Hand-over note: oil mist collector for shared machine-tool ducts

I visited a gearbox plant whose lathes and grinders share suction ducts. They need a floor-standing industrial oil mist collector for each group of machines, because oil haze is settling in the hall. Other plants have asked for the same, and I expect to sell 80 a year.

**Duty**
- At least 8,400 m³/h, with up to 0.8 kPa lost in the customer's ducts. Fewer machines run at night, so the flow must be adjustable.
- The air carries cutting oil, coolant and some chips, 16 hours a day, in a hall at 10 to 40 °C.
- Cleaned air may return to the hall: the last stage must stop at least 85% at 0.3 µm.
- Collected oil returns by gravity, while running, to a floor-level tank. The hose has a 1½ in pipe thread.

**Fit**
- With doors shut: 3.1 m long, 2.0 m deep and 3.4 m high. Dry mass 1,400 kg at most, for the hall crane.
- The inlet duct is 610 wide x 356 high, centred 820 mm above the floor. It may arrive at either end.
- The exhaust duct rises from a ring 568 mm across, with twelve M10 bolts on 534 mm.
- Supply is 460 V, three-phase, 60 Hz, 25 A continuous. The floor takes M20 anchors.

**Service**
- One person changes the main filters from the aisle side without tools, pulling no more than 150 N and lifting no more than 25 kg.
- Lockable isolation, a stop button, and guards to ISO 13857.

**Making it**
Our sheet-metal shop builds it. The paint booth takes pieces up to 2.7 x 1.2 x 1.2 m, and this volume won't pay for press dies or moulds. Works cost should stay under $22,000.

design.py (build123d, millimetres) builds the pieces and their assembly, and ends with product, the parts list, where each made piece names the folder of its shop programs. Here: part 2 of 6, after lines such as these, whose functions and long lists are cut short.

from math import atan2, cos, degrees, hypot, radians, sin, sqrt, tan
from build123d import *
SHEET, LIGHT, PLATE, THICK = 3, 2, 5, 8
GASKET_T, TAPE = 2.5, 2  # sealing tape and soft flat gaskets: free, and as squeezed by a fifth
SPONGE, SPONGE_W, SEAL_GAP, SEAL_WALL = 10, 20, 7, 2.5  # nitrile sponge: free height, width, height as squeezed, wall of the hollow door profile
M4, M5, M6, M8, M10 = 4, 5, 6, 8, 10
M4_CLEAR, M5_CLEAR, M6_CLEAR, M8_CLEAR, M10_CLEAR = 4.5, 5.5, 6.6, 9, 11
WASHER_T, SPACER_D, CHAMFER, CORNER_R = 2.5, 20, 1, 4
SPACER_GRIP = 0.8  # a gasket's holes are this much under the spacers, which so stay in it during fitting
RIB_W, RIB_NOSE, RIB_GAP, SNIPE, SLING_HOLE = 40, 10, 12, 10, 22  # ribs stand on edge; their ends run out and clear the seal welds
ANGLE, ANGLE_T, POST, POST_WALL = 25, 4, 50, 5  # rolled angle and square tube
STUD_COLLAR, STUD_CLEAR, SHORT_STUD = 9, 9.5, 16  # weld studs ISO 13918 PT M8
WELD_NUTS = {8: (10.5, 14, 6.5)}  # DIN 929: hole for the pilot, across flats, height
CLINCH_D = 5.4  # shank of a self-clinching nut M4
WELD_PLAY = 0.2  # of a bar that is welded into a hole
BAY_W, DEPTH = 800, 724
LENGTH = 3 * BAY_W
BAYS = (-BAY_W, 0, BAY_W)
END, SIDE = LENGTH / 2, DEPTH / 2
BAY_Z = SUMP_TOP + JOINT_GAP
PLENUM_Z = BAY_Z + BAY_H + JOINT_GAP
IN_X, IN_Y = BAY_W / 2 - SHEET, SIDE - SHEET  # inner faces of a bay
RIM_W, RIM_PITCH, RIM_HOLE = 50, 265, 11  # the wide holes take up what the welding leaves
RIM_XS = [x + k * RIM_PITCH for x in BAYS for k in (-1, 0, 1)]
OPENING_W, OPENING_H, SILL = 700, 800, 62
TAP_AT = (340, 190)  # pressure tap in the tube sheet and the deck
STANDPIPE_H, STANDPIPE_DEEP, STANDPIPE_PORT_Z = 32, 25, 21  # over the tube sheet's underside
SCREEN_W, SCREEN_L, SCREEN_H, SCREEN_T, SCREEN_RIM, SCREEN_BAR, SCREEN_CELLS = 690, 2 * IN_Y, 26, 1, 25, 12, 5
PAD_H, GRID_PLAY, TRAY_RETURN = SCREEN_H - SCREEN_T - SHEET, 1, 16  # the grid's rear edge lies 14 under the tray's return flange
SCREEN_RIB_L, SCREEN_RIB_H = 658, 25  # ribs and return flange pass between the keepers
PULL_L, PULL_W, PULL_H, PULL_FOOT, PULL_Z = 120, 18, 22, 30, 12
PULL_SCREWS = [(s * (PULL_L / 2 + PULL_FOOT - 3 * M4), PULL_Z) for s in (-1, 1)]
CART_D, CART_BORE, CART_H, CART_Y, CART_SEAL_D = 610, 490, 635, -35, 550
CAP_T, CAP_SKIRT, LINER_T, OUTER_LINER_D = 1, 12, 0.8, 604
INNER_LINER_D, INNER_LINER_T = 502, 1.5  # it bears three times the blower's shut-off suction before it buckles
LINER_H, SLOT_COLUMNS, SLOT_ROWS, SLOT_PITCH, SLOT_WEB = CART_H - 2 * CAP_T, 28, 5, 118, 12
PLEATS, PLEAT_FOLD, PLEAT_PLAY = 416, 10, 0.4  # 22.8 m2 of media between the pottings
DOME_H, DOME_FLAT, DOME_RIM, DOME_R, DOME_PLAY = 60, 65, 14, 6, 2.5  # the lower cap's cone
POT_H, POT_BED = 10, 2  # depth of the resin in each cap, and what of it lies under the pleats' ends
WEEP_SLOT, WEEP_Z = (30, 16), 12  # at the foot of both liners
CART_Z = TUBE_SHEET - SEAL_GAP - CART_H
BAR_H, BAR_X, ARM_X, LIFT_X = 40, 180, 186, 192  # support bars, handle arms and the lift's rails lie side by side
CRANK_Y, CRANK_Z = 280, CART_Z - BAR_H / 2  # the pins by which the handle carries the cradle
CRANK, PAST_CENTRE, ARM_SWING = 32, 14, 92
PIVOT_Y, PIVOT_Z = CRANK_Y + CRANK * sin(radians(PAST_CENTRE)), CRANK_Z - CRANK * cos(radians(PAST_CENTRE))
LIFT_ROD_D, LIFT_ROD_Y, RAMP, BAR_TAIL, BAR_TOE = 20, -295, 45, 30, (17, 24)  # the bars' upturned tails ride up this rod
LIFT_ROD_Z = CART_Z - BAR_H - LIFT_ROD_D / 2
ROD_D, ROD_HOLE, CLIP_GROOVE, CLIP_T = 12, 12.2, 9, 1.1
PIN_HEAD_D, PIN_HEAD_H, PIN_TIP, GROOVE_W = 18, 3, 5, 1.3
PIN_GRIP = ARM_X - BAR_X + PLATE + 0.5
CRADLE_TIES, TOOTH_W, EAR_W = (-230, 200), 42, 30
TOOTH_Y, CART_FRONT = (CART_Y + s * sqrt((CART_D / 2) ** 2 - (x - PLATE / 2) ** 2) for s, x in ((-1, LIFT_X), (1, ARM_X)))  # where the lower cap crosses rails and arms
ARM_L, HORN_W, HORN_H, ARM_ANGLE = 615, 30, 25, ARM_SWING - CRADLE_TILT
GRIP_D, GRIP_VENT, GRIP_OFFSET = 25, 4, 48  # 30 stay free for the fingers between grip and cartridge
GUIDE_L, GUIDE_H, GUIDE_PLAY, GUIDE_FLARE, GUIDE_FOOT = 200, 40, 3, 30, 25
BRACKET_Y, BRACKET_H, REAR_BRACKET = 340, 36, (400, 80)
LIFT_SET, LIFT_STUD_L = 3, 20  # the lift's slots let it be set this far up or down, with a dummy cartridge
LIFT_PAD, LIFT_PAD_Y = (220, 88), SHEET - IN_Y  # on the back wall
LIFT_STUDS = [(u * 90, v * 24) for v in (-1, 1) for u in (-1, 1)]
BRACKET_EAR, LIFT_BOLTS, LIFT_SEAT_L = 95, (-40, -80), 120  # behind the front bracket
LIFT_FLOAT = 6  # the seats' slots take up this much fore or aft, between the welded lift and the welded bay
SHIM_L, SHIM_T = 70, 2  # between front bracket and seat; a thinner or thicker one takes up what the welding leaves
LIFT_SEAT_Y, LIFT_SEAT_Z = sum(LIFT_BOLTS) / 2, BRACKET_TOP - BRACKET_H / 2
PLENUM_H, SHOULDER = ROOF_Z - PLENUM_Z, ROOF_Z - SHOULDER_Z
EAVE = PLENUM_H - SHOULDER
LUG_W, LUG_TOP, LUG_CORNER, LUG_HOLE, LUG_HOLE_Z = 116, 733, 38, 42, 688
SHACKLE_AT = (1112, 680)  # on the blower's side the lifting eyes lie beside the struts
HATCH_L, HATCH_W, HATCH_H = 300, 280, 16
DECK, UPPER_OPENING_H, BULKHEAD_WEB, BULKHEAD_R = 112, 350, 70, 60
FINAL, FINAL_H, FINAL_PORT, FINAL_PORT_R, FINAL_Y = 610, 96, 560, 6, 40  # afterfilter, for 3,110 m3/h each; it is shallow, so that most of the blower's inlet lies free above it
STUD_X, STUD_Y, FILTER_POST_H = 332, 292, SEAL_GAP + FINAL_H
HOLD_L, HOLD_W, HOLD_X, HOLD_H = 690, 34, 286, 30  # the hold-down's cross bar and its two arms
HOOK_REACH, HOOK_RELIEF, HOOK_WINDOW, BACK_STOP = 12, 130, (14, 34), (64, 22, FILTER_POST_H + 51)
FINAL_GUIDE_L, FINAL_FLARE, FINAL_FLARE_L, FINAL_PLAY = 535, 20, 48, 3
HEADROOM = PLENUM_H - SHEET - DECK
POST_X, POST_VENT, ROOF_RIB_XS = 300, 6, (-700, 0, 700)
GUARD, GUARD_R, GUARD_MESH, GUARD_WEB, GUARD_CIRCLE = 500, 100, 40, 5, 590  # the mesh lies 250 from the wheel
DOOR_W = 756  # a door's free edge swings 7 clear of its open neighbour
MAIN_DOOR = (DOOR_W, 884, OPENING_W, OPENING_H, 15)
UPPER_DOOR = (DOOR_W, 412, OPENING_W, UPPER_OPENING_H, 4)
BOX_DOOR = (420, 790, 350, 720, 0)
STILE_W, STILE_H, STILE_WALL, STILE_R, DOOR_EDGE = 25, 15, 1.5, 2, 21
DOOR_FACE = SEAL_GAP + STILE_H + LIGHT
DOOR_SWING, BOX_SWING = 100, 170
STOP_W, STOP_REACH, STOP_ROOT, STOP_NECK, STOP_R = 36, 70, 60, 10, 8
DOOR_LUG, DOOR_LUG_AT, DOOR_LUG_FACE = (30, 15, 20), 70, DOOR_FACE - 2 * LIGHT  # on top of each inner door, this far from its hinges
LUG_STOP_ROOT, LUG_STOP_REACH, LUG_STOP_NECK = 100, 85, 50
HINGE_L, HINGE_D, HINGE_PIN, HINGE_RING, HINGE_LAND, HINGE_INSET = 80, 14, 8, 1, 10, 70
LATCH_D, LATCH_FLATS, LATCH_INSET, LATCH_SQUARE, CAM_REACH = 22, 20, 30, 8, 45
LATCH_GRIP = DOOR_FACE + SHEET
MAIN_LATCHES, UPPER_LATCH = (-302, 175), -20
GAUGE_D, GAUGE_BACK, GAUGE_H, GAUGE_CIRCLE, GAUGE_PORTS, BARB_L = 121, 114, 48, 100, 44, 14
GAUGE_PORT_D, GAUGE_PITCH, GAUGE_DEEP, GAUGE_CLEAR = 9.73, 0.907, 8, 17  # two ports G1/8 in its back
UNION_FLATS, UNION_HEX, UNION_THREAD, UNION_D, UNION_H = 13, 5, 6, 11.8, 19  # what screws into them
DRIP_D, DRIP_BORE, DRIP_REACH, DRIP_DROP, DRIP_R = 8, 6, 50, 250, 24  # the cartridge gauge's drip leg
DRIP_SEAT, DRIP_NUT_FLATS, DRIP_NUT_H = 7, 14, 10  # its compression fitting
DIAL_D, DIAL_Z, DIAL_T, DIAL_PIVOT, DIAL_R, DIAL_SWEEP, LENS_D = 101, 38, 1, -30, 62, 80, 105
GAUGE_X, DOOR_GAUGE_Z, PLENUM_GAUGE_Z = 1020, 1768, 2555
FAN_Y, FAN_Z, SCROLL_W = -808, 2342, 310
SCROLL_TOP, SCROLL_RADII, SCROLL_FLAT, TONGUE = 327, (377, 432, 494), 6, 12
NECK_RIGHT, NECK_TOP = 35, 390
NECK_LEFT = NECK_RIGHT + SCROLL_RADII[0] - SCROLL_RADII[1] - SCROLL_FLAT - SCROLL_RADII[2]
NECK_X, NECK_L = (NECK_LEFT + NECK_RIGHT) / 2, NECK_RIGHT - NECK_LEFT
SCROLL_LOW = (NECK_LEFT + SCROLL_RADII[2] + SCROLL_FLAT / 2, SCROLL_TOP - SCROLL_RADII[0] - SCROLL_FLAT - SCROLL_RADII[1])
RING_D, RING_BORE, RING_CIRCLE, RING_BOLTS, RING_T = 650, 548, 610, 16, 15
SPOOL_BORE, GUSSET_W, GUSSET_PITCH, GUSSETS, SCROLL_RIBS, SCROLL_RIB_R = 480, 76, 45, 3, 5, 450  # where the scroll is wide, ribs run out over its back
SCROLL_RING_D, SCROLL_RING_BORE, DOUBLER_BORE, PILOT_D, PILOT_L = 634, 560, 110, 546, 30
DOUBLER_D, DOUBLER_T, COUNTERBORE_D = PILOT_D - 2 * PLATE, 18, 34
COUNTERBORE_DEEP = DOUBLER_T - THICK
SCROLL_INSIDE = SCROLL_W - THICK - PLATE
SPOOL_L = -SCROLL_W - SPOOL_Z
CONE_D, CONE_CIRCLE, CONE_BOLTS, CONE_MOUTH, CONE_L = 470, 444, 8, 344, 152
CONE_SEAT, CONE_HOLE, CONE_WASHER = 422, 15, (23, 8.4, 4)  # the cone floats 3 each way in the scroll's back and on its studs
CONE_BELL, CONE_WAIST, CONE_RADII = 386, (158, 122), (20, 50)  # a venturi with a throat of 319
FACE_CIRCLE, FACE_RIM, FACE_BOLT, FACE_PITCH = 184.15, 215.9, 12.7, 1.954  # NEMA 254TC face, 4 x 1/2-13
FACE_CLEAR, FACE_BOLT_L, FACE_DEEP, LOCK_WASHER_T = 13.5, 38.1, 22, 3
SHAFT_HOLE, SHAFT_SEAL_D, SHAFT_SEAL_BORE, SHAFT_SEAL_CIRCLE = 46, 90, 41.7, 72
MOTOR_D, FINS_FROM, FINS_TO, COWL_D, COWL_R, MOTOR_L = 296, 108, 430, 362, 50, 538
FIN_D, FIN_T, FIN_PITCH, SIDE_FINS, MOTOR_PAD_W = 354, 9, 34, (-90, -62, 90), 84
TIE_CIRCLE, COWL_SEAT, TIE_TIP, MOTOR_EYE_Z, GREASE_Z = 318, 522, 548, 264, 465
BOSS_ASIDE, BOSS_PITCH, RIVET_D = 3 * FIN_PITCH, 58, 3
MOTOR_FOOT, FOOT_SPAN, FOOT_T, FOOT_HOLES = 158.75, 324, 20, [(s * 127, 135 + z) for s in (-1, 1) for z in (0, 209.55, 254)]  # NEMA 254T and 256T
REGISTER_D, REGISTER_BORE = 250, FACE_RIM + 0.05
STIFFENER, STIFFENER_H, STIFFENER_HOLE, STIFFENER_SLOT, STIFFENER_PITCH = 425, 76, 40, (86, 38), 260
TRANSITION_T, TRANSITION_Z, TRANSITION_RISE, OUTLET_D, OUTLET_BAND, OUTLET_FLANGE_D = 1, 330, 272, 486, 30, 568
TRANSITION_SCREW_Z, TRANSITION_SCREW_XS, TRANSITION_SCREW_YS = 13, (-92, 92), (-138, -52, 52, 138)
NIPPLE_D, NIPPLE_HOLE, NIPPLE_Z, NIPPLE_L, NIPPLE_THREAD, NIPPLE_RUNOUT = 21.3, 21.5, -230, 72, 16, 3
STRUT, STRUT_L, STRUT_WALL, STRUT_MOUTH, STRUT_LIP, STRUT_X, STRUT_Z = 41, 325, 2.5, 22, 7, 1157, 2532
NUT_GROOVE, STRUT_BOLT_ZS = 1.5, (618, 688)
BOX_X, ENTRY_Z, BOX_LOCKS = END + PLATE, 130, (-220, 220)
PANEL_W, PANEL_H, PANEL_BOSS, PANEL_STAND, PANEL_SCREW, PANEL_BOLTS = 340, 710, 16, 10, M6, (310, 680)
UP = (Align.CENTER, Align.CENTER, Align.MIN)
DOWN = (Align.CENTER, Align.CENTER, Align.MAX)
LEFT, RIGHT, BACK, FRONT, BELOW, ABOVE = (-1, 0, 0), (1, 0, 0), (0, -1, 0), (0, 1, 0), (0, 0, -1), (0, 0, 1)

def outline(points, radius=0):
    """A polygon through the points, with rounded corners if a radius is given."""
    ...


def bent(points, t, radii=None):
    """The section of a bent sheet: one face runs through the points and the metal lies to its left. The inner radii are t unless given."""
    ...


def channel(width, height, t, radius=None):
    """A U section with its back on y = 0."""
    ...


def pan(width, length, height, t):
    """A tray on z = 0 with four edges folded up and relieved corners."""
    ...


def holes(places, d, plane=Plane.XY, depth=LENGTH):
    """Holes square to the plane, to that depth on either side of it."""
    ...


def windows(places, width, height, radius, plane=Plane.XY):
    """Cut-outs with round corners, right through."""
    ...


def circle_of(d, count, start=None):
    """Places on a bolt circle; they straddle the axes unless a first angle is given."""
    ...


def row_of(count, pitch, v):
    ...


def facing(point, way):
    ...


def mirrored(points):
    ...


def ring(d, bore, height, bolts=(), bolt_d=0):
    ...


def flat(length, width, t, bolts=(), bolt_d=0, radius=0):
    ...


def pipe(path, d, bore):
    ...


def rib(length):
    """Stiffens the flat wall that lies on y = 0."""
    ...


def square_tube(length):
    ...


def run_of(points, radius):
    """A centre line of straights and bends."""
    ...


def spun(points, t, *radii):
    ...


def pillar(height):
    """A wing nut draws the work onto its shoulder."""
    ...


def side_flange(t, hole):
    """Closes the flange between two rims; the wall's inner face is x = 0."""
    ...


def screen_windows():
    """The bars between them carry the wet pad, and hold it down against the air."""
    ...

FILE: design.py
def make_screen_tray():
    """Its rear wall turns in over the grid."""
    half, notch, rear = SCREEN_L / 2, 2 * SCREEN_T + 1, SCREEN_H + GRID_PLAY + SCREEN_T
    with BuildPart() as tray:
        extrude(Plane.YZ * bent([(TRAY_RETURN - half, rear), (-half, rear), (-half, 0), (half, 0), (half, SCREEN_H)], SCREEN_T), SCREEN_W / 2 - notch, both=True)
        with Locations((0, -half, SCREEN_H - LIGHT)), GridLocations(SCREEN_W, 0, 2, 1):
            Box(SCREEN_W - SCREEN_RIB_L, 2 * TRAY_RETURN, SCREEN_H, align=UP, mode=Mode.SUBTRACT)  # clears the keepers
        extrude(Plane.XZ * channel(SCREEN_W, SCREEN_H, SCREEN_T), half - notch, both=True)
        screen_windows()
        holes(PULL_SCREWS, M4_CLEAR, Plane.XZ.offset(-half), SHEET)
    return tray.part


def make_screen_grid():
    """Shuts the pad in, and bears on the keepers when the air lifts it; its lips stiffen its ends, and the front one is screwed to the tray."""
    lip, half = 3 * SCREEN_T, SCREEN_L / 2 - SCREEN_T
    with BuildPart() as grid:
        extrude(Plane.YZ * bent([(half, lip), (half, SCREEN_H), (GRID_PLAY - half, SCREEN_H), (GRID_PLAY - half, lip)], SHEET), SCREEN_W / 2 - SCREEN_T - GRID_PLAY, both=True)
        screen_windows()
        holes(PULL_SCREWS, CLINCH_D, Plane.XZ.offset(-half), SHEET)
    return grid.part


def make_screen_rib():
    """Stands on a cross bar of the grid. The blower's shut-off 5 kPa across a clogged pad bow it by 1, with 75 N/mm2."""
    half = [(SCREEN_RIB_L / 2, 0), (SCREEN_RIB_L / 2, RIB_NOSE), (SCREEN_RIB_L / 2 - RIB_W, SCREEN_RIB_H)]
    with BuildPart() as part:
        extrude(outline([*half, *mirrored(half)]), SHEET / 2, both=True)
    return part.part


def make_mesh_pad():
    """Fills the tray between the grid's lips, so that no air goes round it."""
    with BuildPart() as pad:
        with Locations((0, GRID_PLAY / 2)):
            Box(SCREEN_W - 2 * SCREEN_T, SCREEN_L - 2 * (SCREEN_T + SHEET) - GRID_PLAY, PAD_H, align=UP)
        fillet(pad.edges(), SHEET)
        holes([(x, SCREEN_L / 2) for x, _ in PULL_SCREWS], 6 * M4)
    return pad.part


def make_screen_pull():
    """A bow on the tray's front at y = 0; the shut door keeps it home."""
    half = [(PULL_L / 2 + PULL_FOOT, SHEET), (PULL_L / 2, SHEET), (PULL_L / 2, PULL_H)]
    with BuildPart() as pull:
        extrude(Plane.XY.offset(PULL_Z) * bent([*half, *mirrored(half)], SHEET), PULL_W / 2, both=True)
        holes(PULL_SCREWS, M4_CLEAR, Plane.XZ)
    return pull.part


# Cartridge lift: bars and arms are drawn with x toward the door and y up

def make_lift_pad():
    """Takes the lift's studs, and spreads their pull over the wall."""
    return flat(*LIFT_PAD, SHEET, radius=SNIPE)


def make_rear_bracket():
    """Hangs on the pad's four studs, and carries the rails."""
    with BuildPart() as bracket:
        with BuildSketch():
            RectangleRounded(*REAR_BRACKET, SNIPE)
            with Locations(*LIFT_STUDS):
                SlotCenterToCenter(2 * LIFT_SET, STUD_CLEAR, rotation=90, mode=Mode.SUBTRACT)
        extrude(amount=PLATE)
    return bracket.part


def make_front_bracket():
    """Spans the bay behind the door, carries the rails and stops the handle at both ends of its swing."""
    half = [(IN_X - POST, -BRACKET_EAR), (IN_X - POST, PLATE)]
    with BuildPart() as bracket:
        extrude(bent([*half, *mirrored(half)], PLATE), BRACKET_H / 2, both=True)
        with BuildSketch(Plane.YZ), Locations(*[(y, 0) for y in LIFT_BOLTS]):
            SlotCenterToCenter(2 * LIFT_SET, M8_CLEAR, rotation=90)
        extrude(amount=IN_X, both=True, mode=Mode.SUBTRACT)
    return bracket.part


def make_lift_seat():
    """Its legs are welded to a side wall, and the oil runs through behind it; the front bracket is bolted to its face at y = 0, through slots that cross."""
    with BuildPart() as seat:
        extrude(channel(LIFT_SEAT_L, POST - SHIM_T, PLATE), BRACKET_H / 2, both=True)
        with BuildSketch(Plane.XZ), Locations(*[(y - LIFT_SEAT_Y, 0) for y in LIFT_BOLTS]):
            SlotCenterToCenter(2 * LIFT_FLOAT, M8_CLEAR)
        extrude(amount=PLATE, both=True, mode=Mode.SUBTRACT)
    return seat.part


def make_lift_shim():
    return flat(SHIM_L, BRACKET_H, SHIM_T, [(y - LIFT_SEAT_Y, 0) for y in LIFT_BOLTS], M8_CLEAR, CORNER_R)


def make_lift_rail():
    """Its ear carries the handle; its tooth carries the rod, and stops the cartridge under the port."""
    with BuildPart() as rail:
        with BuildSketch():
            with Locations((BRACKET_Y, LIFT_SEAT_Z)):
                Rectangle(BRACKET_Y - LIFT_PAD_Y - PLATE, BRACKET_H, align=(Align.MAX, Align.CENTER))
            with Locations((PIVOT_Y, (PIVOT_Z + LIFT_SEAT_Z) / 2)):
                SlotCenterToCenter(PIVOT_Z - LIFT_SEAT_Z, EAR_W, rotation=90)
            with Locations((TOOTH_Y, LIFT_SEAT_Z)):
                RectangleRounded(TOOTH_W, CART_Z + CAP_SKIRT - LIFT_SEAT_Z, CORNER_R, align=(Align.MAX, Align.MIN))
        extrude(amount=PLATE)
        holes([(PIVOT_Y, PIVOT_Z)], ROD_HOLE)
        holes([(LIFT_ROD_Y, LIFT_ROD_Z)], LIFT_ROD_D + WELD_PLAY)
    return rail.part


def make_lift_rod():
    with BuildPart() as rod:
        Cylinder(LIFT_ROD_D / 2, REAR_BRACKET[0])
    return rod.part


def make_cartridge_guide():
    """A bow on the side wall at y = 0; its flanks lead the lower cap to the middle."""
    reach = IN_X - CART_D / 2 - GUIDE_PLAY
    root = GUIDE_L / 2 + (reach - SHEET) / tan(radians(GUIDE_FLARE))
    half = [(root + GUIDE_FOOT, SHEET), (root, SHEET), (GUIDE_L / 2, reach)]
    with BuildPart() as guide:
        extrude(bent([*half, *mirrored(half)], SHEET), GUIDE_H)
    return guide.part


def make_support_bar():
    """Its tail rounds the rod on the crank's own radius, so that the cradle rises level while the gasket is squeezed; the notch clears the handle's fixed pin."""
    edge, bend = BAR_H / 2, CRANK - LIFT_ROD_D / 2
    knee = LIFT_ROD_Y - PIVOT_Y - bend * tan(radians(RAMP / 2))
    tip, notch = knee - BAR_TAIL, CRANK + PIN_HEAD_D / 2
    toe, top = tip + BAR_TOE[0], edge + BAR_TOE[1]
    with BuildPart() as bar:
        with BuildSketch() as sketch:
            add(outline([(0, edge), (toe, edge), (toe, top), (tip, top), (tip, BAR_TAIL * tan(radians(RAMP)) - edge), (knee, -edge), (-notch - SNIPE, -edge), (-notch, PLATE), (0, PLATE)]))
            fillet(sketch.vertices().group_by(Axis.Y)[-1], CORNER_R)
            fillet(sketch.vertices().sort_by_distance((knee, -edge))[0], bend)
            Circle(edge)
            fillet([corner for corner in sketch.vertices() if abs(corner.Y - PLATE) < 0.01], CORNER_R)
        extrude(amount=PLATE)
        holes([(0, 0)], ROD_HOLE)
    return bar.part


def make_cradle_tie():
    with BuildPart() as tie:
        Cylinder(ROD_D / 2, 2 * BAR_X - PLATE)
    return tie.part


def make_handle_arm():
    """Raised, its heel meets the front bracket. Lowered, it lies on that bracket and carries the cartridge clear of the doorway, up to its horn."""
    pivot, heel = (PIVOT_Y - CRANK_Y, PIVOT_Z - CRANK_Z), (BRACKET_Y - BAR_H / 2 - CRANK_Y, LIFT_SEAT_Z - CRANK_Z)
    horn = (BAR_H - HORN_W) / 2 + HORN_H
    with BuildPart() as arm:
        with BuildSketch():
            add(outline([(0, 0), pivot, heel]))
            offset(amount=BAR_H / 2)
            with Locations(Rot(0, 0, ARM_ANGLE)):
                Rectangle(ARM_L, BAR_H, align=(Align.MIN, Align.CENTER))
                with Locations((ARM_L, (horn - GRIP_OFFSET) / 2)):
                    SlotCenterToCenter(horn + GRIP_OFFSET, HORN_W, rotation=90)
        extrude(amount=PLATE)
        holes([(0, 0), pivot], ROD_HOLE)
    return arm.part


def make_handle_grip():
    with BuildPart() as grip:
        Cylinder(GRIP_D / 2, 2 * ARM_X - PLATE)
        holes([(0, 0)], GRIP_D - 2 * LIGHT)
        holes([(0, 0)], GRIP_VENT, Plane.YZ)
    return grip.part


def make_pivot_pin():
    with BuildPart() as pin:
        Cylinder(PIN_HEAD_D / 2, PIN_HEAD_H, align=UP)
        Cylinder(ROD_D / 2, PIN_GRIP + PIN_TIP, align=DOWN)
        ends = pin.edges().filter_by(GeomType.CIRCLE).sort_by(Axis.Z)
        chamfer([ends[0], ends[-1]], CHAMFER)
        with Locations((0, 0, -PIN_GRIP - GROOVE_W)):
            add(ring(ROD_D + 2, CLIP_GROOVE, GROOVE_W), mode=Mode.SUBTRACT)  # for an E-clip DIN 6799 9
    return pin.part


def make_e_clip():
    with BuildPart() as clip:
        add(ring(18.5, CLIP_GROOVE, CLIP_T))
        Box(10, 7.6, CLIP_T, align=(Align.MIN, Align.CENTER, Align.MIN), mode=Mode.SUBTRACT)
    return clip.part


# Cartridge

def make_end_cap():
    return spun([(CART_BORE / 2, 0), (CART_D / 2, 0), (CART_D / 2, CAP_SKIRT)], CAP_T, 2 * CAP_T)


def make_drain_cone():
    """Closes the lower cap, and sheds the clean side's oil to the foot of the pleats, through which it seeps back."""
    rim = INNER_LINER_D / 2 - DOME_PLAY
    return spun([(0, DOME_H), (DOME_FLAT, DOME_H), (rim - DOME_RIM, 0), (rim, 0)], CAP_T, DOME_R, DOME_R)


def liner_slots(d):
    """Angle, height, width and length of a liner's slots."""
    width = round(d * sin(radians(180 / SLOT_COLUMNS))) - SLOT_WEB
    weeps = [((k + 0.5) * 360 / SLOT_COLUMNS, WEEP_Z, *WEEP_SLOT) for k in range(SLOT_COLUMNS)]
    return weeps + [((k + (1 + row % 2) / 2) * 360 / SLOT_COLUMNS, LINER_H / 2 + z, width, SLOT_PITCH - SLOT_WEB)
                    for row, (z, _) in enumerate(row_of(SLOT_ROWS, SLOT_PITCH, 0)) for k in range(SLOT_COLUMNS - row % 2)]


def liner(d, t):
    slots = liner_slots(d)
    with BuildPart() as shell:
        add(ring(d, d - 2 * t, LINER_H))
        for size in sorted({slot[2:] for slot in slots}):
            with Locations(*[Rot(0, 0, slot[0]) * Pos(d / 2, 0, slot[1]) for slot in slots if slot[2:] == size]):
                Box(10, *size, mode=Mode.SUBTRACT)
    return shell.part


def make_outer_liner():
    return liner(OUTER_LINER_D, LINER_T)


def make_inner_liner():
    return liner(INNER_LINER_D, INNER_LINER_T)


def make_pleat_pack():
    tips, roots = OUTER_LINER_D - 2 * LINER_T - PLEAT_PLAY, INNER_LINER_D + PLEAT_PLAY
    star = lambda outer, inner: [p for pair in zip(circle_of(outer, PLEATS, 0), circle_of(inner, PLEATS)) for p in pair]
    with BuildPart() as pack:
        with BuildSketch(Plane.XY.offset(POT_BED)):
            add(outline(star(tips, roots + PLEAT_FOLD)))
            add(outline(star(tips - PLEAT_FOLD, roots)), mode=Mode.SUBTRACT)
        extrude(amount=LINER_H - 2 * POT_BED)
    return pack.part


def make_foot_potting():
    """Fills the lower cap from cone to skirt, and seals in the pleats' ends, both liners and the cone's rim."""
    with BuildPart() as resin:
        Cylinder(CART_D / 2 - CAP_T, POT_H, align=UP)
        chamfer(resin.edges().sort_by(Axis.Z)[0], 2 * CAP_T)
        add([make_drain_cone(), make_inner_liner(), make_outer_liner()], mode=Mode.SUBTRACT)
        add(resin.solids().sort_by_distance((0, 0, 0))[0], mode=Mode.SUBTRACT)  # none runs under the cone
        add(make_pleat_pack(), mode=Mode.SUBTRACT)
    return resin.part


def make_head_potting():
    """Seals the pleats' upper ends to the end cap, between the liners."""
    with BuildPart() as resin:
        add(ring(OUTER_LINER_D - 2 * LINER_T, INNER_LINER_D, POT_H))
        add(make_pleat_pack(), mode=Mode.SUBTRACT)
    return resin.part


def make_cartridge_gasket():
    return ring(CART_SEAL_D + SPONGE_W, CART_SEAL_D - SPONGE_W, SPONGE)


# Clean-air plenum

LUG = [(END, EAVE), (END, LUG_TOP - LUG_CORNER), (END - LUG_CORNER, LUG_TOP), (END - LUG_W + LUG_CORNER, LUG_TOP), (END - LUG_W, LUG_TOP - LUG_CORNER), (END - LUG_W, EAVE + LUG_W)]
LUG_X = END - LUG_W / 2
STUDS = [p for x in BAYS for p in ((x - STUD_X, FINAL_Y + STUD_Y), (x + STUD_X, FINAL_Y + STUD_Y))]


def plenum_wall():
    """A long wall with its sloped shoulders and two lifting ears."""
    half = [(END, 0), *LUG[1:], (END - SHOULDER, PLENUM_H)]
    with BuildPart() as wall:
        extrude(outline([*half, *mirrored(half)]), SHEET)
    return wall.part


def strut_holes(side):
    """An ear on the blower's side has an eye for the shackle, and two bolt holes for the strut."""
    holes([(side * SHACKLE_AT[0], SHACKLE_AT[1])], SLING_HOLE)
    holes([(side * STRUT_X, z) for z in STRUT_BOLT_ZS], M10_CLEAR)


def gauge_holes(u, v):
    holes([(u + a, v + b) for a, b in circle_of(GAUGE_CIRCLE, 3, 90)], M4_CLEAR)
    holes([(u, v + s * GAUGE_PORTS / 2) for s in (-1, 1)], GAUGE_CLEAR)


def make_plenum_back():
    with BuildPart() as back:
        add(plenum_wall())
        holes([(0, FAN_Z - PLENUM_Z)], SPOOL_BORE)
        holes([(u, FAN_Z - PLENUM_Z + v) for u, v in GUARD_HOLES], RIM_HOLE)
        for side in (-1, 1):
            strut_holes(side)
    return back.part


def make_plenum_front():
    with BuildPart() as front:
        add(plenum_wall())
        windows([(x, DECK + UPPER_OPENING_H / 2) for x in BAYS], OPENING_W, UPPER_OPENING_H, SHEET)
        holes([(-LUG_X, LUG_HOLE_Z), (LUG_X, LUG_HOLE_Z)], LUG_HOLE)
        gauge_holes(-GAUGE_X, PLENUM_GAUGE_Z - PLENUM_Z)
    return front.part


def make_plenum_roof():
    """Both ends, both shoulders and the roof in one sheet."""
    half = [(END, 0), (END, EAVE), (END - SHOULDER, PLENUM_H)]
    with BuildPart() as roof:
        extrude(Plane.XZ * bent([*half, *mirrored(half)], SHEET), IN_Y, both=True)
    return roof.part


def make_plenum_rim():
    return flat(LENGTH - 2 * SHEET, RIM_W, PLATE, [(x, 0) for x in RIM_XS], RIM_HOLE)


def make_plenum_ledge():
    return side_flange(PLATE, RIM_HOLE)


def make_filter_deck():
    with BuildPart() as deck:
        add(flat(LENGTH - 2 * SHEET, 2 * IN_Y, SHEET, [(BAYS[2] + TAP_AT[0], TAP_AT[1])], M6))
        windows([(x, FINAL_Y) for x in BAYS], FINAL_PORT, FINAL_PORT, FINAL_PORT_R)
    return deck.part


def make_bulkhead():
    """Props roof and walls against the suction, and lets the air pass."""
    with BuildPart() as bulkhead:
        Box(2 * IN_Y, HEADROOM, SHEET, align=(Align.CENTER, Align.MIN, Align.MIN))
        windows([(0, HEADROOM / 2)], 2 * (IN_Y - BULKHEAD_WEB), HEADROOM - 2 * BULKHEAD_WEB, BULKHEAD_R)
    return bulkhead.part


def make_blower_post():
    """Stands behind the blower's pad, and leads its overhang into deck and roof."""
    with BuildPart() as post:
        add(square_tube(HEADROOM))
        holes([(0, 0)], POST_VENT, Plane.YZ.offset(POST / 2), 2 * POST_WALL)
    return post.part


def make_roof_rib():
    return rib(2 * (IN_Y - RIB_GAP))


def make_back_rib():
    return rib(HEADROOM - 2 * RIB_GAP)


def make_inlet_guard():
    """Keeps hands at the upper doors from the wheel; it is unbolted to reach the inlet cone."""
    pitch = GUARD_MESH + GUARD_WEB
    steps = [u for u, _ in row_of(GUARD // pitch, pitch, 0)]
    with BuildPart() as guard:
        add(flat(GUARD, GUARD, PLATE, GUARD_HOLES, M8_CLEAR, GUARD_R))
        with Locations(*[(u, v) for u in steps for v in steps if hypot(u, v) < (SPOOL_BORE + GUARD_MESH) / 2]):
            Box(GUARD_MESH, GUARD_MESH, 2 * PLATE, mode=Mode.SUBTRACT)
    return guard.part


def make_lifting_lug():
    """Doubles a wall's ear; the hole is its origin."""
    with BuildPart() as lug:
        extrude(outline([(u - LUG_X, v - LUG_HOLE_Z) for u, v in LUG]), PLATE)
        holes([(0, 0)], LUG_HOLE)
    return lug.part


def make_strut_lug():
    """Doubles an ear on the blower's side; it has the wall's origin."""
    with BuildPart() as lug:
        extrude(outline(LUG), PLATE)
        strut_holes(1)
    return lug.part


def make_shoulder_cover():
    return pan(HATCH_L, HATCH_W, HATCH_H, LIGHT)


def make_afterfilter_frame():
    with BuildPart() as frame:
        Box(FINAL, FINAL, FINAL_H, align=UP)
        Box(FINAL_PORT, FINAL_PORT, FINAL_H, align=UP, mode=Mode.SUBTRACT)
    return frame.part


def make_afterfilter_media():
    folds, margin, media = 56, 8, 8
    zigzag = [(FINAL_PORT * (k / folds - 0.5), FINAL_H - margin - media if k % 2 else margin) for k in range(folds + 1)]
    with BuildPart() as pack:
        extrude(Plane.XZ * outline([*zigzag, *((u, v + media) for u, v in zigzag[::-1])]), FINAL_PORT / 2, both=True)
    return pack.part


def make_afterfilter_gasket():
    middle = (FINAL + FINAL_PORT) / 2
    with BuildPart() as gasket:
        add(flat(middle + SPONGE_W, middle + SPONGE_W, SPONGE, radius=CORNER_R))
        windows([(0, 0)], middle - SPONGE_W, middle - SPONGE_W, CORNER_R)
    return gasket.part


def make_hold_down_bar():
    """Hooks over the afterfilter's front edge, and is rounded for the hand; the studs pass at y = 0."""
    heel = FINAL / 2 + 2 * SHEET - STUD_Y
    with BuildPart() as bar:
        extrude(Plane.YZ * bent([(heel, SHEET - HOLD_W), (heel, SHEET), (heel - HOLD_W, SHEET)], SHEET), HOLD_L / 2, both=True)
        fillet(bar.edges().filter_by(Axis.Z).group_by(Axis.Y)[0] + bar.edges().filter_by(Axis.Y).group_by(Axis.Z)[0], SNIPE)
        holes([(-STUD_X, 0), (STUD_X, 0)], M8_CLEAR)
    return bar.part


def make_hold_down_arm():
    """Lies on the afterfilter's frame at y = 0; its tip hooks into the back stop, so that the nuts in front press the rear down too."""
    tip, lap, nose = -FINAL / 2 - HOOK_REACH, FINAL / 2 + 2 * SHEET - HOLD_W, FINAL / 2 - PLATE
    with BuildPart() as arm:
        extrude(outline([(tip, HOLD_H), (tip, RIB_NOSE), (HOOK_RELIEF - FINAL / 2, 0), (lap, 0), (lap, SHEET), (nose, SHEET), (nose, SHEET + RIB_NOSE), (nose - 2 * HOLD_H, HOLD_H)]), THICK / 2, both=True)
    return arm.part


def make_filter_stop():
    """The afterfilter meets its web at y = 0, and the hold-down hooks into its window."""
    width, depth, height = BACK_STOP
    with BuildPart() as stop:
        extrude(channel(width, depth, SHEET), height)
        windows([(0, FILTER_POST_H + HOLD_H - HOOK_WINDOW[1] / 2)], *HOOK_WINDOW, LIGHT, Plane.XZ)
    return stop.part


def make_filter_guide():
    """Runs from the back stop at y = 0 to a flared mouth."""
    mouth = (-FINAL_FLARE_L * sin(radians(FINAL_FLARE)), FINAL_GUIDE_L + FINAL_FLARE_L * cos(radians(FINAL_FLARE)))
    with BuildPart() as guide:
        extrude(bent([(0, 0), (0, FINAL_GUIDE_L), mouth], SHEET), GUIDE_H / 2, both=True)
    return guide.part


def make_filter_post():
    """Its shoulder sets the squeeze of the afterfilter's gasket."""
    return pillar(FILTER_POST_H)


def make_wing_nut():
    wing = [(5, 3.7), (15.5, 10), (20, 18.4), (13.6, 20.8), (5, 10.4)]
    with BuildPart() as nut:
        Cone(8, 6.4, 10.4, align=UP)
        for points in (wing, mirrored(wing)):
            extrude(Plane.XZ * outline(points), 1.6, both=True)
        holes([(0, 0)], 8)
    return nut.part


# Doors: seen from outside, x to the right and y up from the middle of the opening, z out from the cabinet's face

def latch_x(door):
    return door[2] / 2 - LATCH_INSET


def hinge_places(door):
    width, height, _, _, rise = door
    return [(-width / 2 - HINGE_D / 2, s * (height / 2 - HINGE_INSET) - rise, HINGE_D / 2) for s in (-1, 1)]


def door_skin(door, latches):
    width, height, _, _, rise = door
    with BuildPart() as skin:
        with Locations(Pos(0, -rise, DOOR_FACE) * Rot(180, 0, 0)):
            add(pan(width, height, DOOR_EDGE, LIGHT))
        with BuildSketch(Plane.XY.offset(DOOR_FACE)):
            with Locations(*[(latch_x(door), v) for v in latches]):
                Circle(LATCH_D / 2 + 0.25)
            with Locations((latch_x(door), 0)):
                Rectangle(LATCH_FLATS + 0.2, height, mode=Mode.INTERSECT)
        extrude(amount=-LIGHT, mode=Mode.SUBTRACT)
    return skin.part


def make_main_door():
    return door_skin(MAIN_DOOR, MAIN_LATCHES)


def make_gauge_door():
    with BuildPart() as skin:
        add(make_main_door())
        gauge_holes(BAYS[2] - GAUGE_X, DOOR_GAUGE_Z - BAY_Z - SILL - OPENING_H / 2)
    return skin.part


def make_upper_door():
    return door_skin(UPPER_DOOR, [UPPER_LATCH])


def make_box_door():
    return door_skin(BOX_DOOR, BOX_LOCKS)


def door_tube(length):
    """Stiffens a door and carries its seal."""
    with BuildPart() as tube:
        with BuildSketch(Plane.YZ):
            RectangleRounded(STILE_W, STILE_H, STILE_R)
            RectangleRounded(STILE_W - 2 * STILE_WALL, STILE_H - 2 * STILE_WALL, STILE_R - STILE_WALL, mode=Mode.SUBTRACT)
        extrude(amount=length / 2, both=True)
    return tube.part


def make_door_rail():
    return door_tube(OPENING_W)


def make_main_stile():
    return door_tube(OPENING_H + 2 * (STILE_W - LIGHT))


def make_upper_stile():
    return door_tube(UPPER_OPENING_H + 2 * (STILE_W - LIGHT))


def make_box_rail():
    return door_tube(BOX_DOOR[2])


def make_box_stile():
    return door_tube(BOX_DOOR[3] + 2 * STILE_W)


def door_seal(door):
    """A hollow D profile round the opening, soft enough for a hand's turn of the latch; its back is z = 0."""
    width, height = (size + STILE_W for size in door[2:4])
    with BuildSketch() as way:
        RectangleRounded(width, height, STILE_W / 2)
    with BuildPart() as seal:
        with BuildSketch(Plane.XZ) as section:
            with Locations((width / 2, 0)):
                Circle(SPONGE)
                Rectangle(SPONGE_W, SPONGE, align=(Align.CENTER, Align.MIN), mode=Mode.SUBTRACT)
            offset(section.face(), -SEAL_WALL, mode=Mode.SUBTRACT)
        sweep(path=way.wire())
        holes([(0, -1.5 * SEAL_WALL)], LIGHT, Plane.XZ.offset(height / 2 + SPONGE), SPONGE)  # vent
    return seal.part


def make_main_door_seal():
    return door_seal(MAIN_DOOR)


def make_upper_door_seal():
    return door_seal(UPPER_DOOR)


def make_box_door_seal():
    return door_seal(BOX_DOOR)


def hinge_barrel(side, bore, toward):
    """Half of a weld-on hinge along y, with a flat for the weld in the direction of that angle; side -1 is the lower half."""
    with BuildPart() as half:
        with BuildSketch(Plane.XZ.offset(-side * HINGE_RING / 2)), Locations(Rot(0, 0, toward)):
            Circle(HINGE_D / 2)
            Rectangle(HINGE_D / 2, HINGE_LAND, align=(Align.MIN, Align.CENTER))
            Circle(bore / 2, mode=Mode.SUBTRACT)
        extrude(amount=-side * (HINGE_L - HINGE_RING) / 2)
    return half.part


def make_hinge_knuckle():
    return hinge_barrel(-1, HINGE_PIN, -90)


def make_hinge_socket():
    return hinge_barrel(1, HINGE_PIN + 0.2, 0)


def make_hinge_pin():
    with BuildPart() as pin:
        Cylinder(HINGE_PIN / 2, HINGE_L + 1, rotation=(90, 0, 0))
        with Locations((0, HINGE_L / 2 + 3, 0)):
            Cylinder(HINGE_D / 2 - 1, 5, rotation=(90, 0, 0))
        fillet(pin.edges().sort_by(Axis.Y)[-1], 4)
    return pin.part


def stop_edge(face, *reaches):
    """Where a face of a door lies at full swing, seen from the bay's corner on the hinge side."""
    swing, arm = radians(DOOR_SWING), face - HINGE_D / 2
    return [((DOOR_W + HINGE_D - BAY_W) / 2 + (arm - (y - HINGE_D / 2) * cos(swing)) / sin(swing), y) for y in reaches]

def make_door_stop():
    """Stops an end door at its full swing; the cabinet's corner is its origin."""
    edge = stop_edge(DOOR_FACE, STOP_REACH, STOP_NECK)
    with BuildPart() as stop:
        with BuildSketch() as sketch:
            add(outline([(0, 0), (0, -STOP_ROOT), (STOP_W, STOP_W - STOP_ROOT), (STOP_W, STOP_REACH), *edge, (edge[1][0], 0)]))
            fillet(sketch.vertices().group_by(Axis.X)[-1], STOP_R)
        extrude(amount=THICK)
    return stop.part


def make_door_lug():
    """Stands on a door's top edge, over the rail."""
    return flat(*DOOR_LUG)


def make_lug_stop():
    """Meets an inner door's lug at full swing, above the next door's sweep; the seam between the bays is its origin."""
    with BuildPart() as stop:
        with BuildSketch() as sketch:
            add(outline([(0, 0), (LUG_STOP_ROOT, 0), (LUG_STOP_ROOT, RIB_NOSE), (STOP_W, LUG_STOP_REACH), *stop_edge(DOOR_LUG_FACE, LUG_STOP_REACH, LUG_STOP_NECK)]))
            fillet(sketch.vertices().group_by(Axis.Y)[-1], STOP_R)
        extrude(amount=THICK)
    return stop.part


def make_hinge_ring():
    with BuildPart() as washer:
        Cylinder(HINGE_D / 2, HINGE_RING, rotation=(90, 0, 0))
        holes([(0, 0)], HINGE_PIN + 0.2, Plane.XZ)
    return washer.part


def make_latch_housing():
    """Quarter-turn latch: the door's face is z = 0."""
    with BuildPart() as housing:
        Cylinder(LATCH_D / 2, LATCH_GRIP - 0.1, align=DOWN)
        Box(LATCH_FLATS, LATCH_D, LATCH_GRIP, align=DOWN, mode=Mode.INTERSECT)
        Cone(16, 13, 5, align=UP)
        holes([(0, 0)], 14.1)
    return housing.part


def latch_spindle():
    with BuildPart() as spindle:
        Cylinder(7, LATCH_GRIP, align=DOWN)
        Box(LATCH_SQUARE, LATCH_SQUARE, LATCH_GRIP + PLATE - 0.5, align=DOWN)
        holes([(0, 0)], M6, Plane.XY.offset(-LATCH_GRIP), 9)
    return spindle.part


def make_latch_handle():
    with BuildPart() as handle:
        with BuildSketch(Plane.XY.offset(24)):
            SlotOverall(88, 20, rotation=90)
        extrude(amount=14)
        fillet(handle.edges().group_by(Axis.Z)[-1], 4)
        revolve(Plane.XZ * outline([(0, 0), (7, 0), (7, 5), (12, 5), (9, 24), (0, 24)]), Axis.Z)
        add(latch_spindle())
    return handle.part


def make_lock_insert():
    """Only a square key turns it, so the control box can't be opened by hand."""
    with BuildPart() as insert:
        revolve(Plane.XZ * outline([(0, 0), (7, 0), (7, 5), (10, 5), (10, 11), (7.5, 11), (7.5, 6), (0, 6)]), Axis.Z)
        Box(LATCH_SQUARE, LATCH_SQUARE, 11, align=UP)
        add(latch_spindle())
    return insert.part


def make_latch_nut():
    return nut(LATCH_D, 27, 5)


def make_latch_cam():
    with BuildPart() as cam:
        for z, width in ((0, 20), (1, 20), (PLATE, 3)):  # the ramps draw the door onto its seal
            with BuildSketch(Plane.XY.offset(z)):
                SlotCenterPoint(((CAM_REACH - 10) / 2, 0), (0, 0), width)
        loft(ruled=True)
        Cylinder(9, PLATE, align=UP)
        Box(LATCH_SQUARE + 0.1, LATCH_SQUARE + 0.1, PLATE, align=UP, mode=Mode.SUBTRACT)
    return cam.part


def make_gauge():
    """Differential pressure gauge, screwed on from behind; the fittings in its two ports pass through the sheet."""
    with BuildPart() as gauge:
        r = GAUGE_D / 2
        revolve(Plane.XZ * outline([(0, 0), (GAUGE_BACK / 2, 0), (GAUGE_BACK / 2, GAUGE_H - 14), (r, GAUGE_H - 14), (r, GAUGE_H - 3), (r - 3, GAUGE_H), (0, GAUGE_H)]), Axis.Z)
        with Locations((0, 0, GAUGE_H)):
            CounterBoreHole(DIAL_D / 2, LENS_D / 2, SHEET, GAUGE_H - DIAL_Z)
        holes(circle_of(GAUGE_CIRCLE, 3, 90), 4, depth=9)
        holes([(0, -GAUGE_PORTS / 2), (0, GAUGE_PORTS / 2)], GAUGE_PORT_D, depth=GAUGE_DEEP)
    return gauge.part


def port_nipple():
    with BuildPart() as nipple:
        add(nut(0, UNION_FLATS, UNION_HEX))
        Cylinder(GAUGE_PORT_D / 2, UNION_THREAD, align=DOWN)
        holes([(0, 0)], 4.5)
    return nipple.part


def make_gauge_fitting():
    with BuildPart() as fitting:
        add([port_nipple(), ring(UNION_D, 4.5, UNION_H)])
    return fitting.part


def make_gauge_filter():
    """Sintered bronze keeps dust out of the afterfilter gauge's open port, which lies in clean air."""
    with BuildPart() as vent:
        add(port_nipple())
        with Locations((0, 0, UNION_HEX)):
            Cone(UNION_D / 2, UNION_D / 3, UNION_H - UNION_HEX, align=UP)
    return vent.part


def make_drip_fitting():
    """Its nut squeezes a ferrule onto the drip leg."""
    with BuildPart() as fitting:
        add(make_gauge_fitting())
        with Locations((0, 0, UNION_H - DRIP_NUT_H)):
            add(nut(0, DRIP_NUT_FLATS, DRIP_NUT_H))
        holes([(0, 0)], DRIP_D, Plane.XY.offset(UNION_H), UNION_H - DRIP_SEAT)
    return fitting.part


def make_drip_leg():
    """Takes the pressure ahead of the cartridge. It hangs mouth down, so that oil runs out of it; a drop across its bore holds only 20 Pa."""
    return pipe(run_of([(0, 0, 0), (0, 0, DRIP_REACH), (0, DRIP_DROP, DRIP_REACH)], DRIP_R), DRIP_D, DRIP_BORE)


def make_gauge_gasket():
    """Seals the five holes behind a gauge."""
    with BuildPart() as gasket:
        Cylinder(GAUGE_BACK / 2, GASKET_T, align=UP)
        gauge_holes(0, 0)
    return gasket.part


def make_gauge_dial():
    """A short tick for each 100 Pa, and a long one for each 500."""
    with BuildPart() as dial:
        Cylinder(DIAL_D / 2, DIAL_T, align=UP)
        for count, length in ((21, 5), (5, 10)):
            with Locations((0, DIAL_PIVOT, DIAL_T)), PolarLocations(DIAL_R - length / 2, count, 90 - DIAL_SWEEP / 2, DIAL_SWEEP, endpoint=True):
                Box(length, 0.8, 0.6, mode=Mode.SUBTRACT)
    return dial.part


def make_gauge_pointer():
    """Points along x from its boss, clear of the dial."""
    with BuildPart() as pointer:
        Cylinder(4, 3, align=UP)
        extrude(Plane.XY.offset(2) * outline([(0, -1.5), (DIAL_R - 3, -0.4), (DIAL_R - 3, 0.4), (0, 1.5)]), 0.6)
    return pointer.part


def make_gauge_cover():
    with BuildPart() as cover:
        Cylinder(LENS_D / 2, SHEET, align=UP)
    return cover.part


def make_pressure_tap():
    with BuildPart() as tap:
        add(nut(3, 10, BARB_L))
        Cylinder(3, 5, align=DOWN)
        holes([(0, 0)], 3)
    return tap.part


def make_tap_standpipe():
    """Passes through the tube sheet, and opens sideways, above any oil that lies there; its tapped end is at +z."""
    with BuildPart() as standpipe:
        with Locations((0, 0, PANEL_STAND)):
            Cylinder(PANEL_BOSS / 2, PANEL_STAND + STANDPIPE_H, align=DOWN)
            CounterBoreHole(M5 / 2, M6 / 2, PANEL_STAND, PANEL_STAND + STANDPIPE_DEEP)
        holes([(0, -STANDPIPE_PORT_Z)], M4, Plane.YZ)
    return standpipe.part


# Blower

def volute(inset, tongue):
    """The scroll's line from the top of the neck round to the cut-off, this far inside its outer face."""
    first, second, third = SCROLL_RADII
    with BuildLine() as line:
        left = CenterArc((NECK_LEFT + third, SCROLL_LOW[1] + third), third - inset, 180, 90)
        low = CenterArc((NECK_RIGHT + first - second, SCROLL_LOW[1] + second), second - inset, 270, 90)
        top = CenterArc((NECK_RIGHT, SCROLL_TOP - first), first - inset, 0, 90 + tongue)
        Line((NECK_LEFT + inset, NECK_TOP), left @ 0)
        Line(left @ 1, low @ 0)
        Line(low @ 1, top @ 0)
    return line.edges(), top @ 1


RING_HOLES = circle_of(RING_CIRCLE, RING_BOLTS)
CONE_HOLES = circle_of(CONE_CIRCLE, CONE_BOLTS)
GUARD_HOLES = circle_of(GUARD_CIRCLE, 4)
FACE_HOLES = circle_of(FACE_CIRCLE, 4)
SHAFT_SEAL_HOLES = circle_of(SHAFT_SEAL_CIRCLE, 4, 0)
TIE_RODS = circle_of(TIE_CIRCLE, 4)
NECK_SCREW_Y = TRANSITION_Z + TRANSITION_SCREW_Z


def scroll_side(bore, t):
    edges, cut_off = volute(0, 0)
    with BuildPart() as side:
        with BuildSketch():
            with BuildLine():
                add(edges)
                Polyline(cut_off, (NECK_RIGHT, NECK_TOP), (NECK_LEFT, NECK_TOP))
            make_face()
            Circle(bore / 2, mode=Mode.SUBTRACT)
        extrude(amount=t)
        holes([(NECK_X + u, NECK_SCREW_Y) for u in TRANSITION_SCREW_XS], M6_CLEAR)
    return side.part


def make_scroll_front():
    with BuildPart() as side:
        add(scroll_side(RING_BORE, PLATE))
        holes(RING_HOLES, M10_CLEAR)
    return side.part


def make_scroll_ring():
    """Inside the scroll's front: it takes the motor plate's bolts, and keeps the opening flat."""
    return ring(SCROLL_RING_D, SCROLL_RING_BORE, RING_T, RING_HOLES, M10)


def make_scroll_back():
    return scroll_side(CONE_SEAT, THICK)


def make_scroll_wrapper():
    """Rolled to three radii; it runs on into the neck as the cut-off. The scroll's middle is z = 0."""
    (outer, outer_tip), (inner, inner_tip) = volute(0, TONGUE), volute(SHEET, TONGUE)
    with BuildPart() as wrapper:
        with BuildSketch(Plane.XY.offset(THICK - SCROLL_W / 2)):
            with BuildLine():
                add([*outer, *inner])
                Line(outer_tip, inner_tip)
                Line((NECK_LEFT, NECK_TOP), (NECK_LEFT + SHEET, NECK_TOP))
            make_face()
        extrude(amount=SCROLL_INSIDE, dir=ABOVE)
        holes([(NECK_SCREW_Y, v) for v in TRANSITION_SCREW_YS], M6_CLEAR, Plane.YZ.offset(NECK_LEFT), 2 * SHEET)
        holes([(SCROLL_LOW[0], NIPPLE_Z + SCROLL_W / 2)], NIPPLE_HOLE, Plane.XZ.offset(-SCROLL_LOW[1]), 2 * SHEET)
    return wrapper.part


def make_neck_plate():
    with BuildPart() as plate:
        with Locations((0, THICK - SCROLL_W / 2)):
            Box(NECK_TOP - SCROLL_TOP, SCROLL_INSIDE, SHEET, align=Align.MIN)
        holes([(NECK_SCREW_Y - SCROLL_TOP, v) for v in TRANSITION_SCREW_YS], M6_CLEAR)
    return plate.part


def make_blower_pad():
    """Takes the spool's bolts from outside, and the guard's from inside."""
    with BuildPart() as pad:
        add(ring(RING_D, RING_BORE, RING_T, RING_HOLES, M10))
        holes(GUARD_HOLES, M8)
    return pad.part


def make_weld_nut(d):
    pilot, flats, height = WELD_NUTS[d]
    with BuildPart() as part:
        add(nut(d, flats, height))
        with Locations((0, 0, -1)):
            add(ring(pilot - 0.1, d + 1, 1))
    return part.part


def make_ring_gasket():
    """A washer lies in each hole, so that the bolts that carry the blower clamp through steel."""
    return ring(RING_D, RING_BORE, GASKET_T, RING_HOLES, SPACER_D - SPACER_GRIP)


def make_gasket_spacer():
    return ring(SPACER_D, 10.5, TAPE)


def make_spool():
    return ring(SPOOL_BORE + 2 * SHEET, SPOOL_BORE, SPOOL_L)


def make_spool_flange():
    return ring(RING_D, SPOOL_BORE, THICK, RING_HOLES, M10_CLEAR)


def spool_gusset(*toe):
    """Stands on the spool at y = 0, between its flange at -x and the scroll; the scroll is slung by the holes."""
    half = [(SPOOL_L / 2 - SNIPE, 0), (SPOOL_L / 2, SNIPE), (SPOOL_L / 2, GUSSET_W)]
    with BuildPart() as gusset:
        extrude(outline([*half, *toe, *mirrored(half)]), PLATE / 2, both=True)
        holes([(0, GUSSET_W - 1.5 * SLING_HOLE)], SLING_HOLE)
    return gusset.part


def make_spool_gusset():
    return spool_gusset()


def make_scroll_rib():
    reach = SCROLL_RIB_R - SPOOL_BORE / 2 - SHEET
    return spool_gusset((SPOOL_L / 2, reach), (SPOOL_L / 2 - RIB_NOSE, reach))


CONE_LINE = [(CONE_D / 2, LIGHT), (CONE_BELL / 2, LIGHT), CONE_WAIST, (CONE_MOUTH / 2, CONE_L)]


def make_inlet_cone():
    """Its mouth flares into the wheel's eye. It goes in last, through the spool, and is centred on the eye with feelers before its nuts are tightened."""
    with BuildPart() as cone:
        add(spun(CONE_LINE, LIGHT, *CONE_RADII))
        split(bisect_by=Plane.XY.offset(CONE_L), keep=Keep.BOTTOM)
        holes(CONE_HOLES, CONE_HOLE)
    return cone.part


def make_cone_washer():
    return ring(*CONE_WASHER)


def make_motor_plate():
    with BuildPart() as plate:
        add(ring(RING_D, SHAFT_HOLE, THICK, RING_HOLES, M10_CLEAR))
        holes(FACE_HOLES, FACE_CLEAR)
        holes(SHAFT_SEAL_HOLES, M5)
    return plate.part


def make_plate_doubler():
    """Welded to the motor plate's inner face at rim and bore, so that the motor doesn't rock; the motor's bolts sit in its counterbores."""
    with BuildPart() as doubler:
        add(ring(DOUBLER_D, DOUBLER_BORE, DOUBLER_T, FACE_HOLES, FACE_CLEAR))
        holes(FACE_HOLES, COUNTERBORE_D, depth=COUNTERBORE_DEEP)
    return doubler.part


def make_plate_pilot():
    """Enters the scroll's opening 18 before the wheel's eye reaches the cone."""
    return ring(PILOT_D, DOUBLER_D, PILOT_L)


def make_shaft_seal():
    """Runs close round the shaft, so that the scroll's pressure drives no oily air into the motor; it is centred before its screws are tightened."""
    return ring(SHAFT_SEAL_D, SHAFT_SEAL_BORE, LIGHT, SHAFT_SEAL_HOLES, M6_CLEAR)


def make_seal_retainer():
    return ring(SHAFT_SEAL_D, SHAFT_HOLE, SHEET, SHAFT_SEAL_HOLES, M5_CLEAR)


def make_motor_register():
    """Centres the rim of the NEMA 254TC face."""
    return ring(REGISTER_D, REGISTER_BORE, PLATE)


def make_plate_stiffener():
    """One side of the square frame round the motor, with a lifting hole between two slots."""
    with BuildPart() as side:
        with BuildSketch():
            with Locations((-THICK / 2, 0)):
                Rectangle(STIFFENER - THICK, STIFFENER_H)
            Circle(STIFFENER_HOLE / 2, mode=Mode.SUBTRACT)
            with GridLocations(STIFFENER_PITCH, 0, 2, 1):
                SlotOverall(*STIFFENER_SLOT, mode=Mode.SUBTRACT)
        extrude(amount=THICK)
    return side.part


def cooling_fin(aside):
    """Points along +x, this far beside the motor's axis."""
    root, tip = sqrt((MOTOR_D / 2) ** 2 - aside**2) - FIN_T, sqrt((FIN_D / 2) ** 2 - aside**2)
    with BuildPart() as fin:
        extrude(Plane.XZ.offset(-aside) * outline([(root, FINS_FROM), (tip, FINS_FROM + 3 * FIN_T), (tip, FINS_TO - 3 * FIN_T), (root, FINS_TO)]), FIN_T / 2, both=True)
        fillet(fin.edges().filter_by(Axis.Y).group_by(Axis.X)[-1], 2 * FIN_T)
        fillet(fin.edges().filter_by(Axis.Z).group_by(Axis.X)[-1], FIN_T / 3)
    return fin.part


def cooling_fins():
    """A bank opposite the feet, and three on each side; their tips lie on one circle."""
    with BuildPart() as fins:
        add([*(Rot(0, 0, 180) * cooling_fin(aside) for aside, _ in row_of(7, FIN_PITCH, 0)), *(Rot(0, 0, s * 90) * cooling_fin(-s * x) for s in (-1, 1) for x in SIDE_FINS)])
        Cylinder(FIN_D / 2, FINS_TO, align=UP, mode=Mode.INTERSECT)
    return fins.part


def motor_frame():
    """Finned stator frame with its feet at +x, a pad on each side, and the lifting eye at -x."""
    body, middle, length = MOTOR_D / 2, (FINS_FROM + FINS_TO) / 2, FINS_TO - FINS_FROM - 2 * FIN_T
    sole, bosses = MOTOR_FOOT - FOOT_T, [(s * BOSS_ASIDE, MOTOR_EYE_Z + z) for s in (-1, 1) for z, _ in row_of(3, BOSS_PITCH, 0)]
    with BuildPart() as frame:
        with Locations(*[(0, *p) for p in bosses]):
            Cylinder(11, FIN_D / 2, rotation=(0, -90, 0), align=UP)  # rivet bosses
        Cylinder(FIN_D / 2, FINS_TO, align=UP, mode=Mode.INTERSECT)
        with Locations((0, 0, middle)):
            Cylinder(body, FINS_TO - FINS_FROM)
            add(rounded_box(MOTOR_PAD_W, MOTOR_D + 26, length, CORNER_R))
        with BuildSketch(Plane.YZ.offset(sole)), Locations((0, middle)):
            RectangleRounded(FOOT_SPAN, length, 14)
        extrude(amount=FOOT_T)
        half = [(FOOT_SPAN / 2 - 6, sole), (body - 2 * FIN_T, sole / 2 - FIN_T)]
        for z in (middle - 55, middle + 55):
            extrude(Plane.YX.offset(-z) * outline([*half, *mirrored(half)]), FIN_T / 2, both=True)  # gussets
        holes(FOOT_HOLES, FACE_CLEAR, Plane.YZ.offset(MOTOR_FOOT), FOOT_T)
        with Locations(facing((0, 0, MOTOR_EYE_Z), LEFT)):
            Cylinder(14, body + 38, align=UP)
            Cylinder(8, body + 52, align=UP)
        with Locations((-body - 76, 0, MOTOR_EYE_Z)):
            Torus(25, 7)
        add(cooling_fins())
        holes(bosses, RIVET_D, Plane.YZ.offset(-sqrt((FIN_D / 2) ** 2 - BOSS_ASIDE**2)), 3 * RIVET_D)
    return frame.part
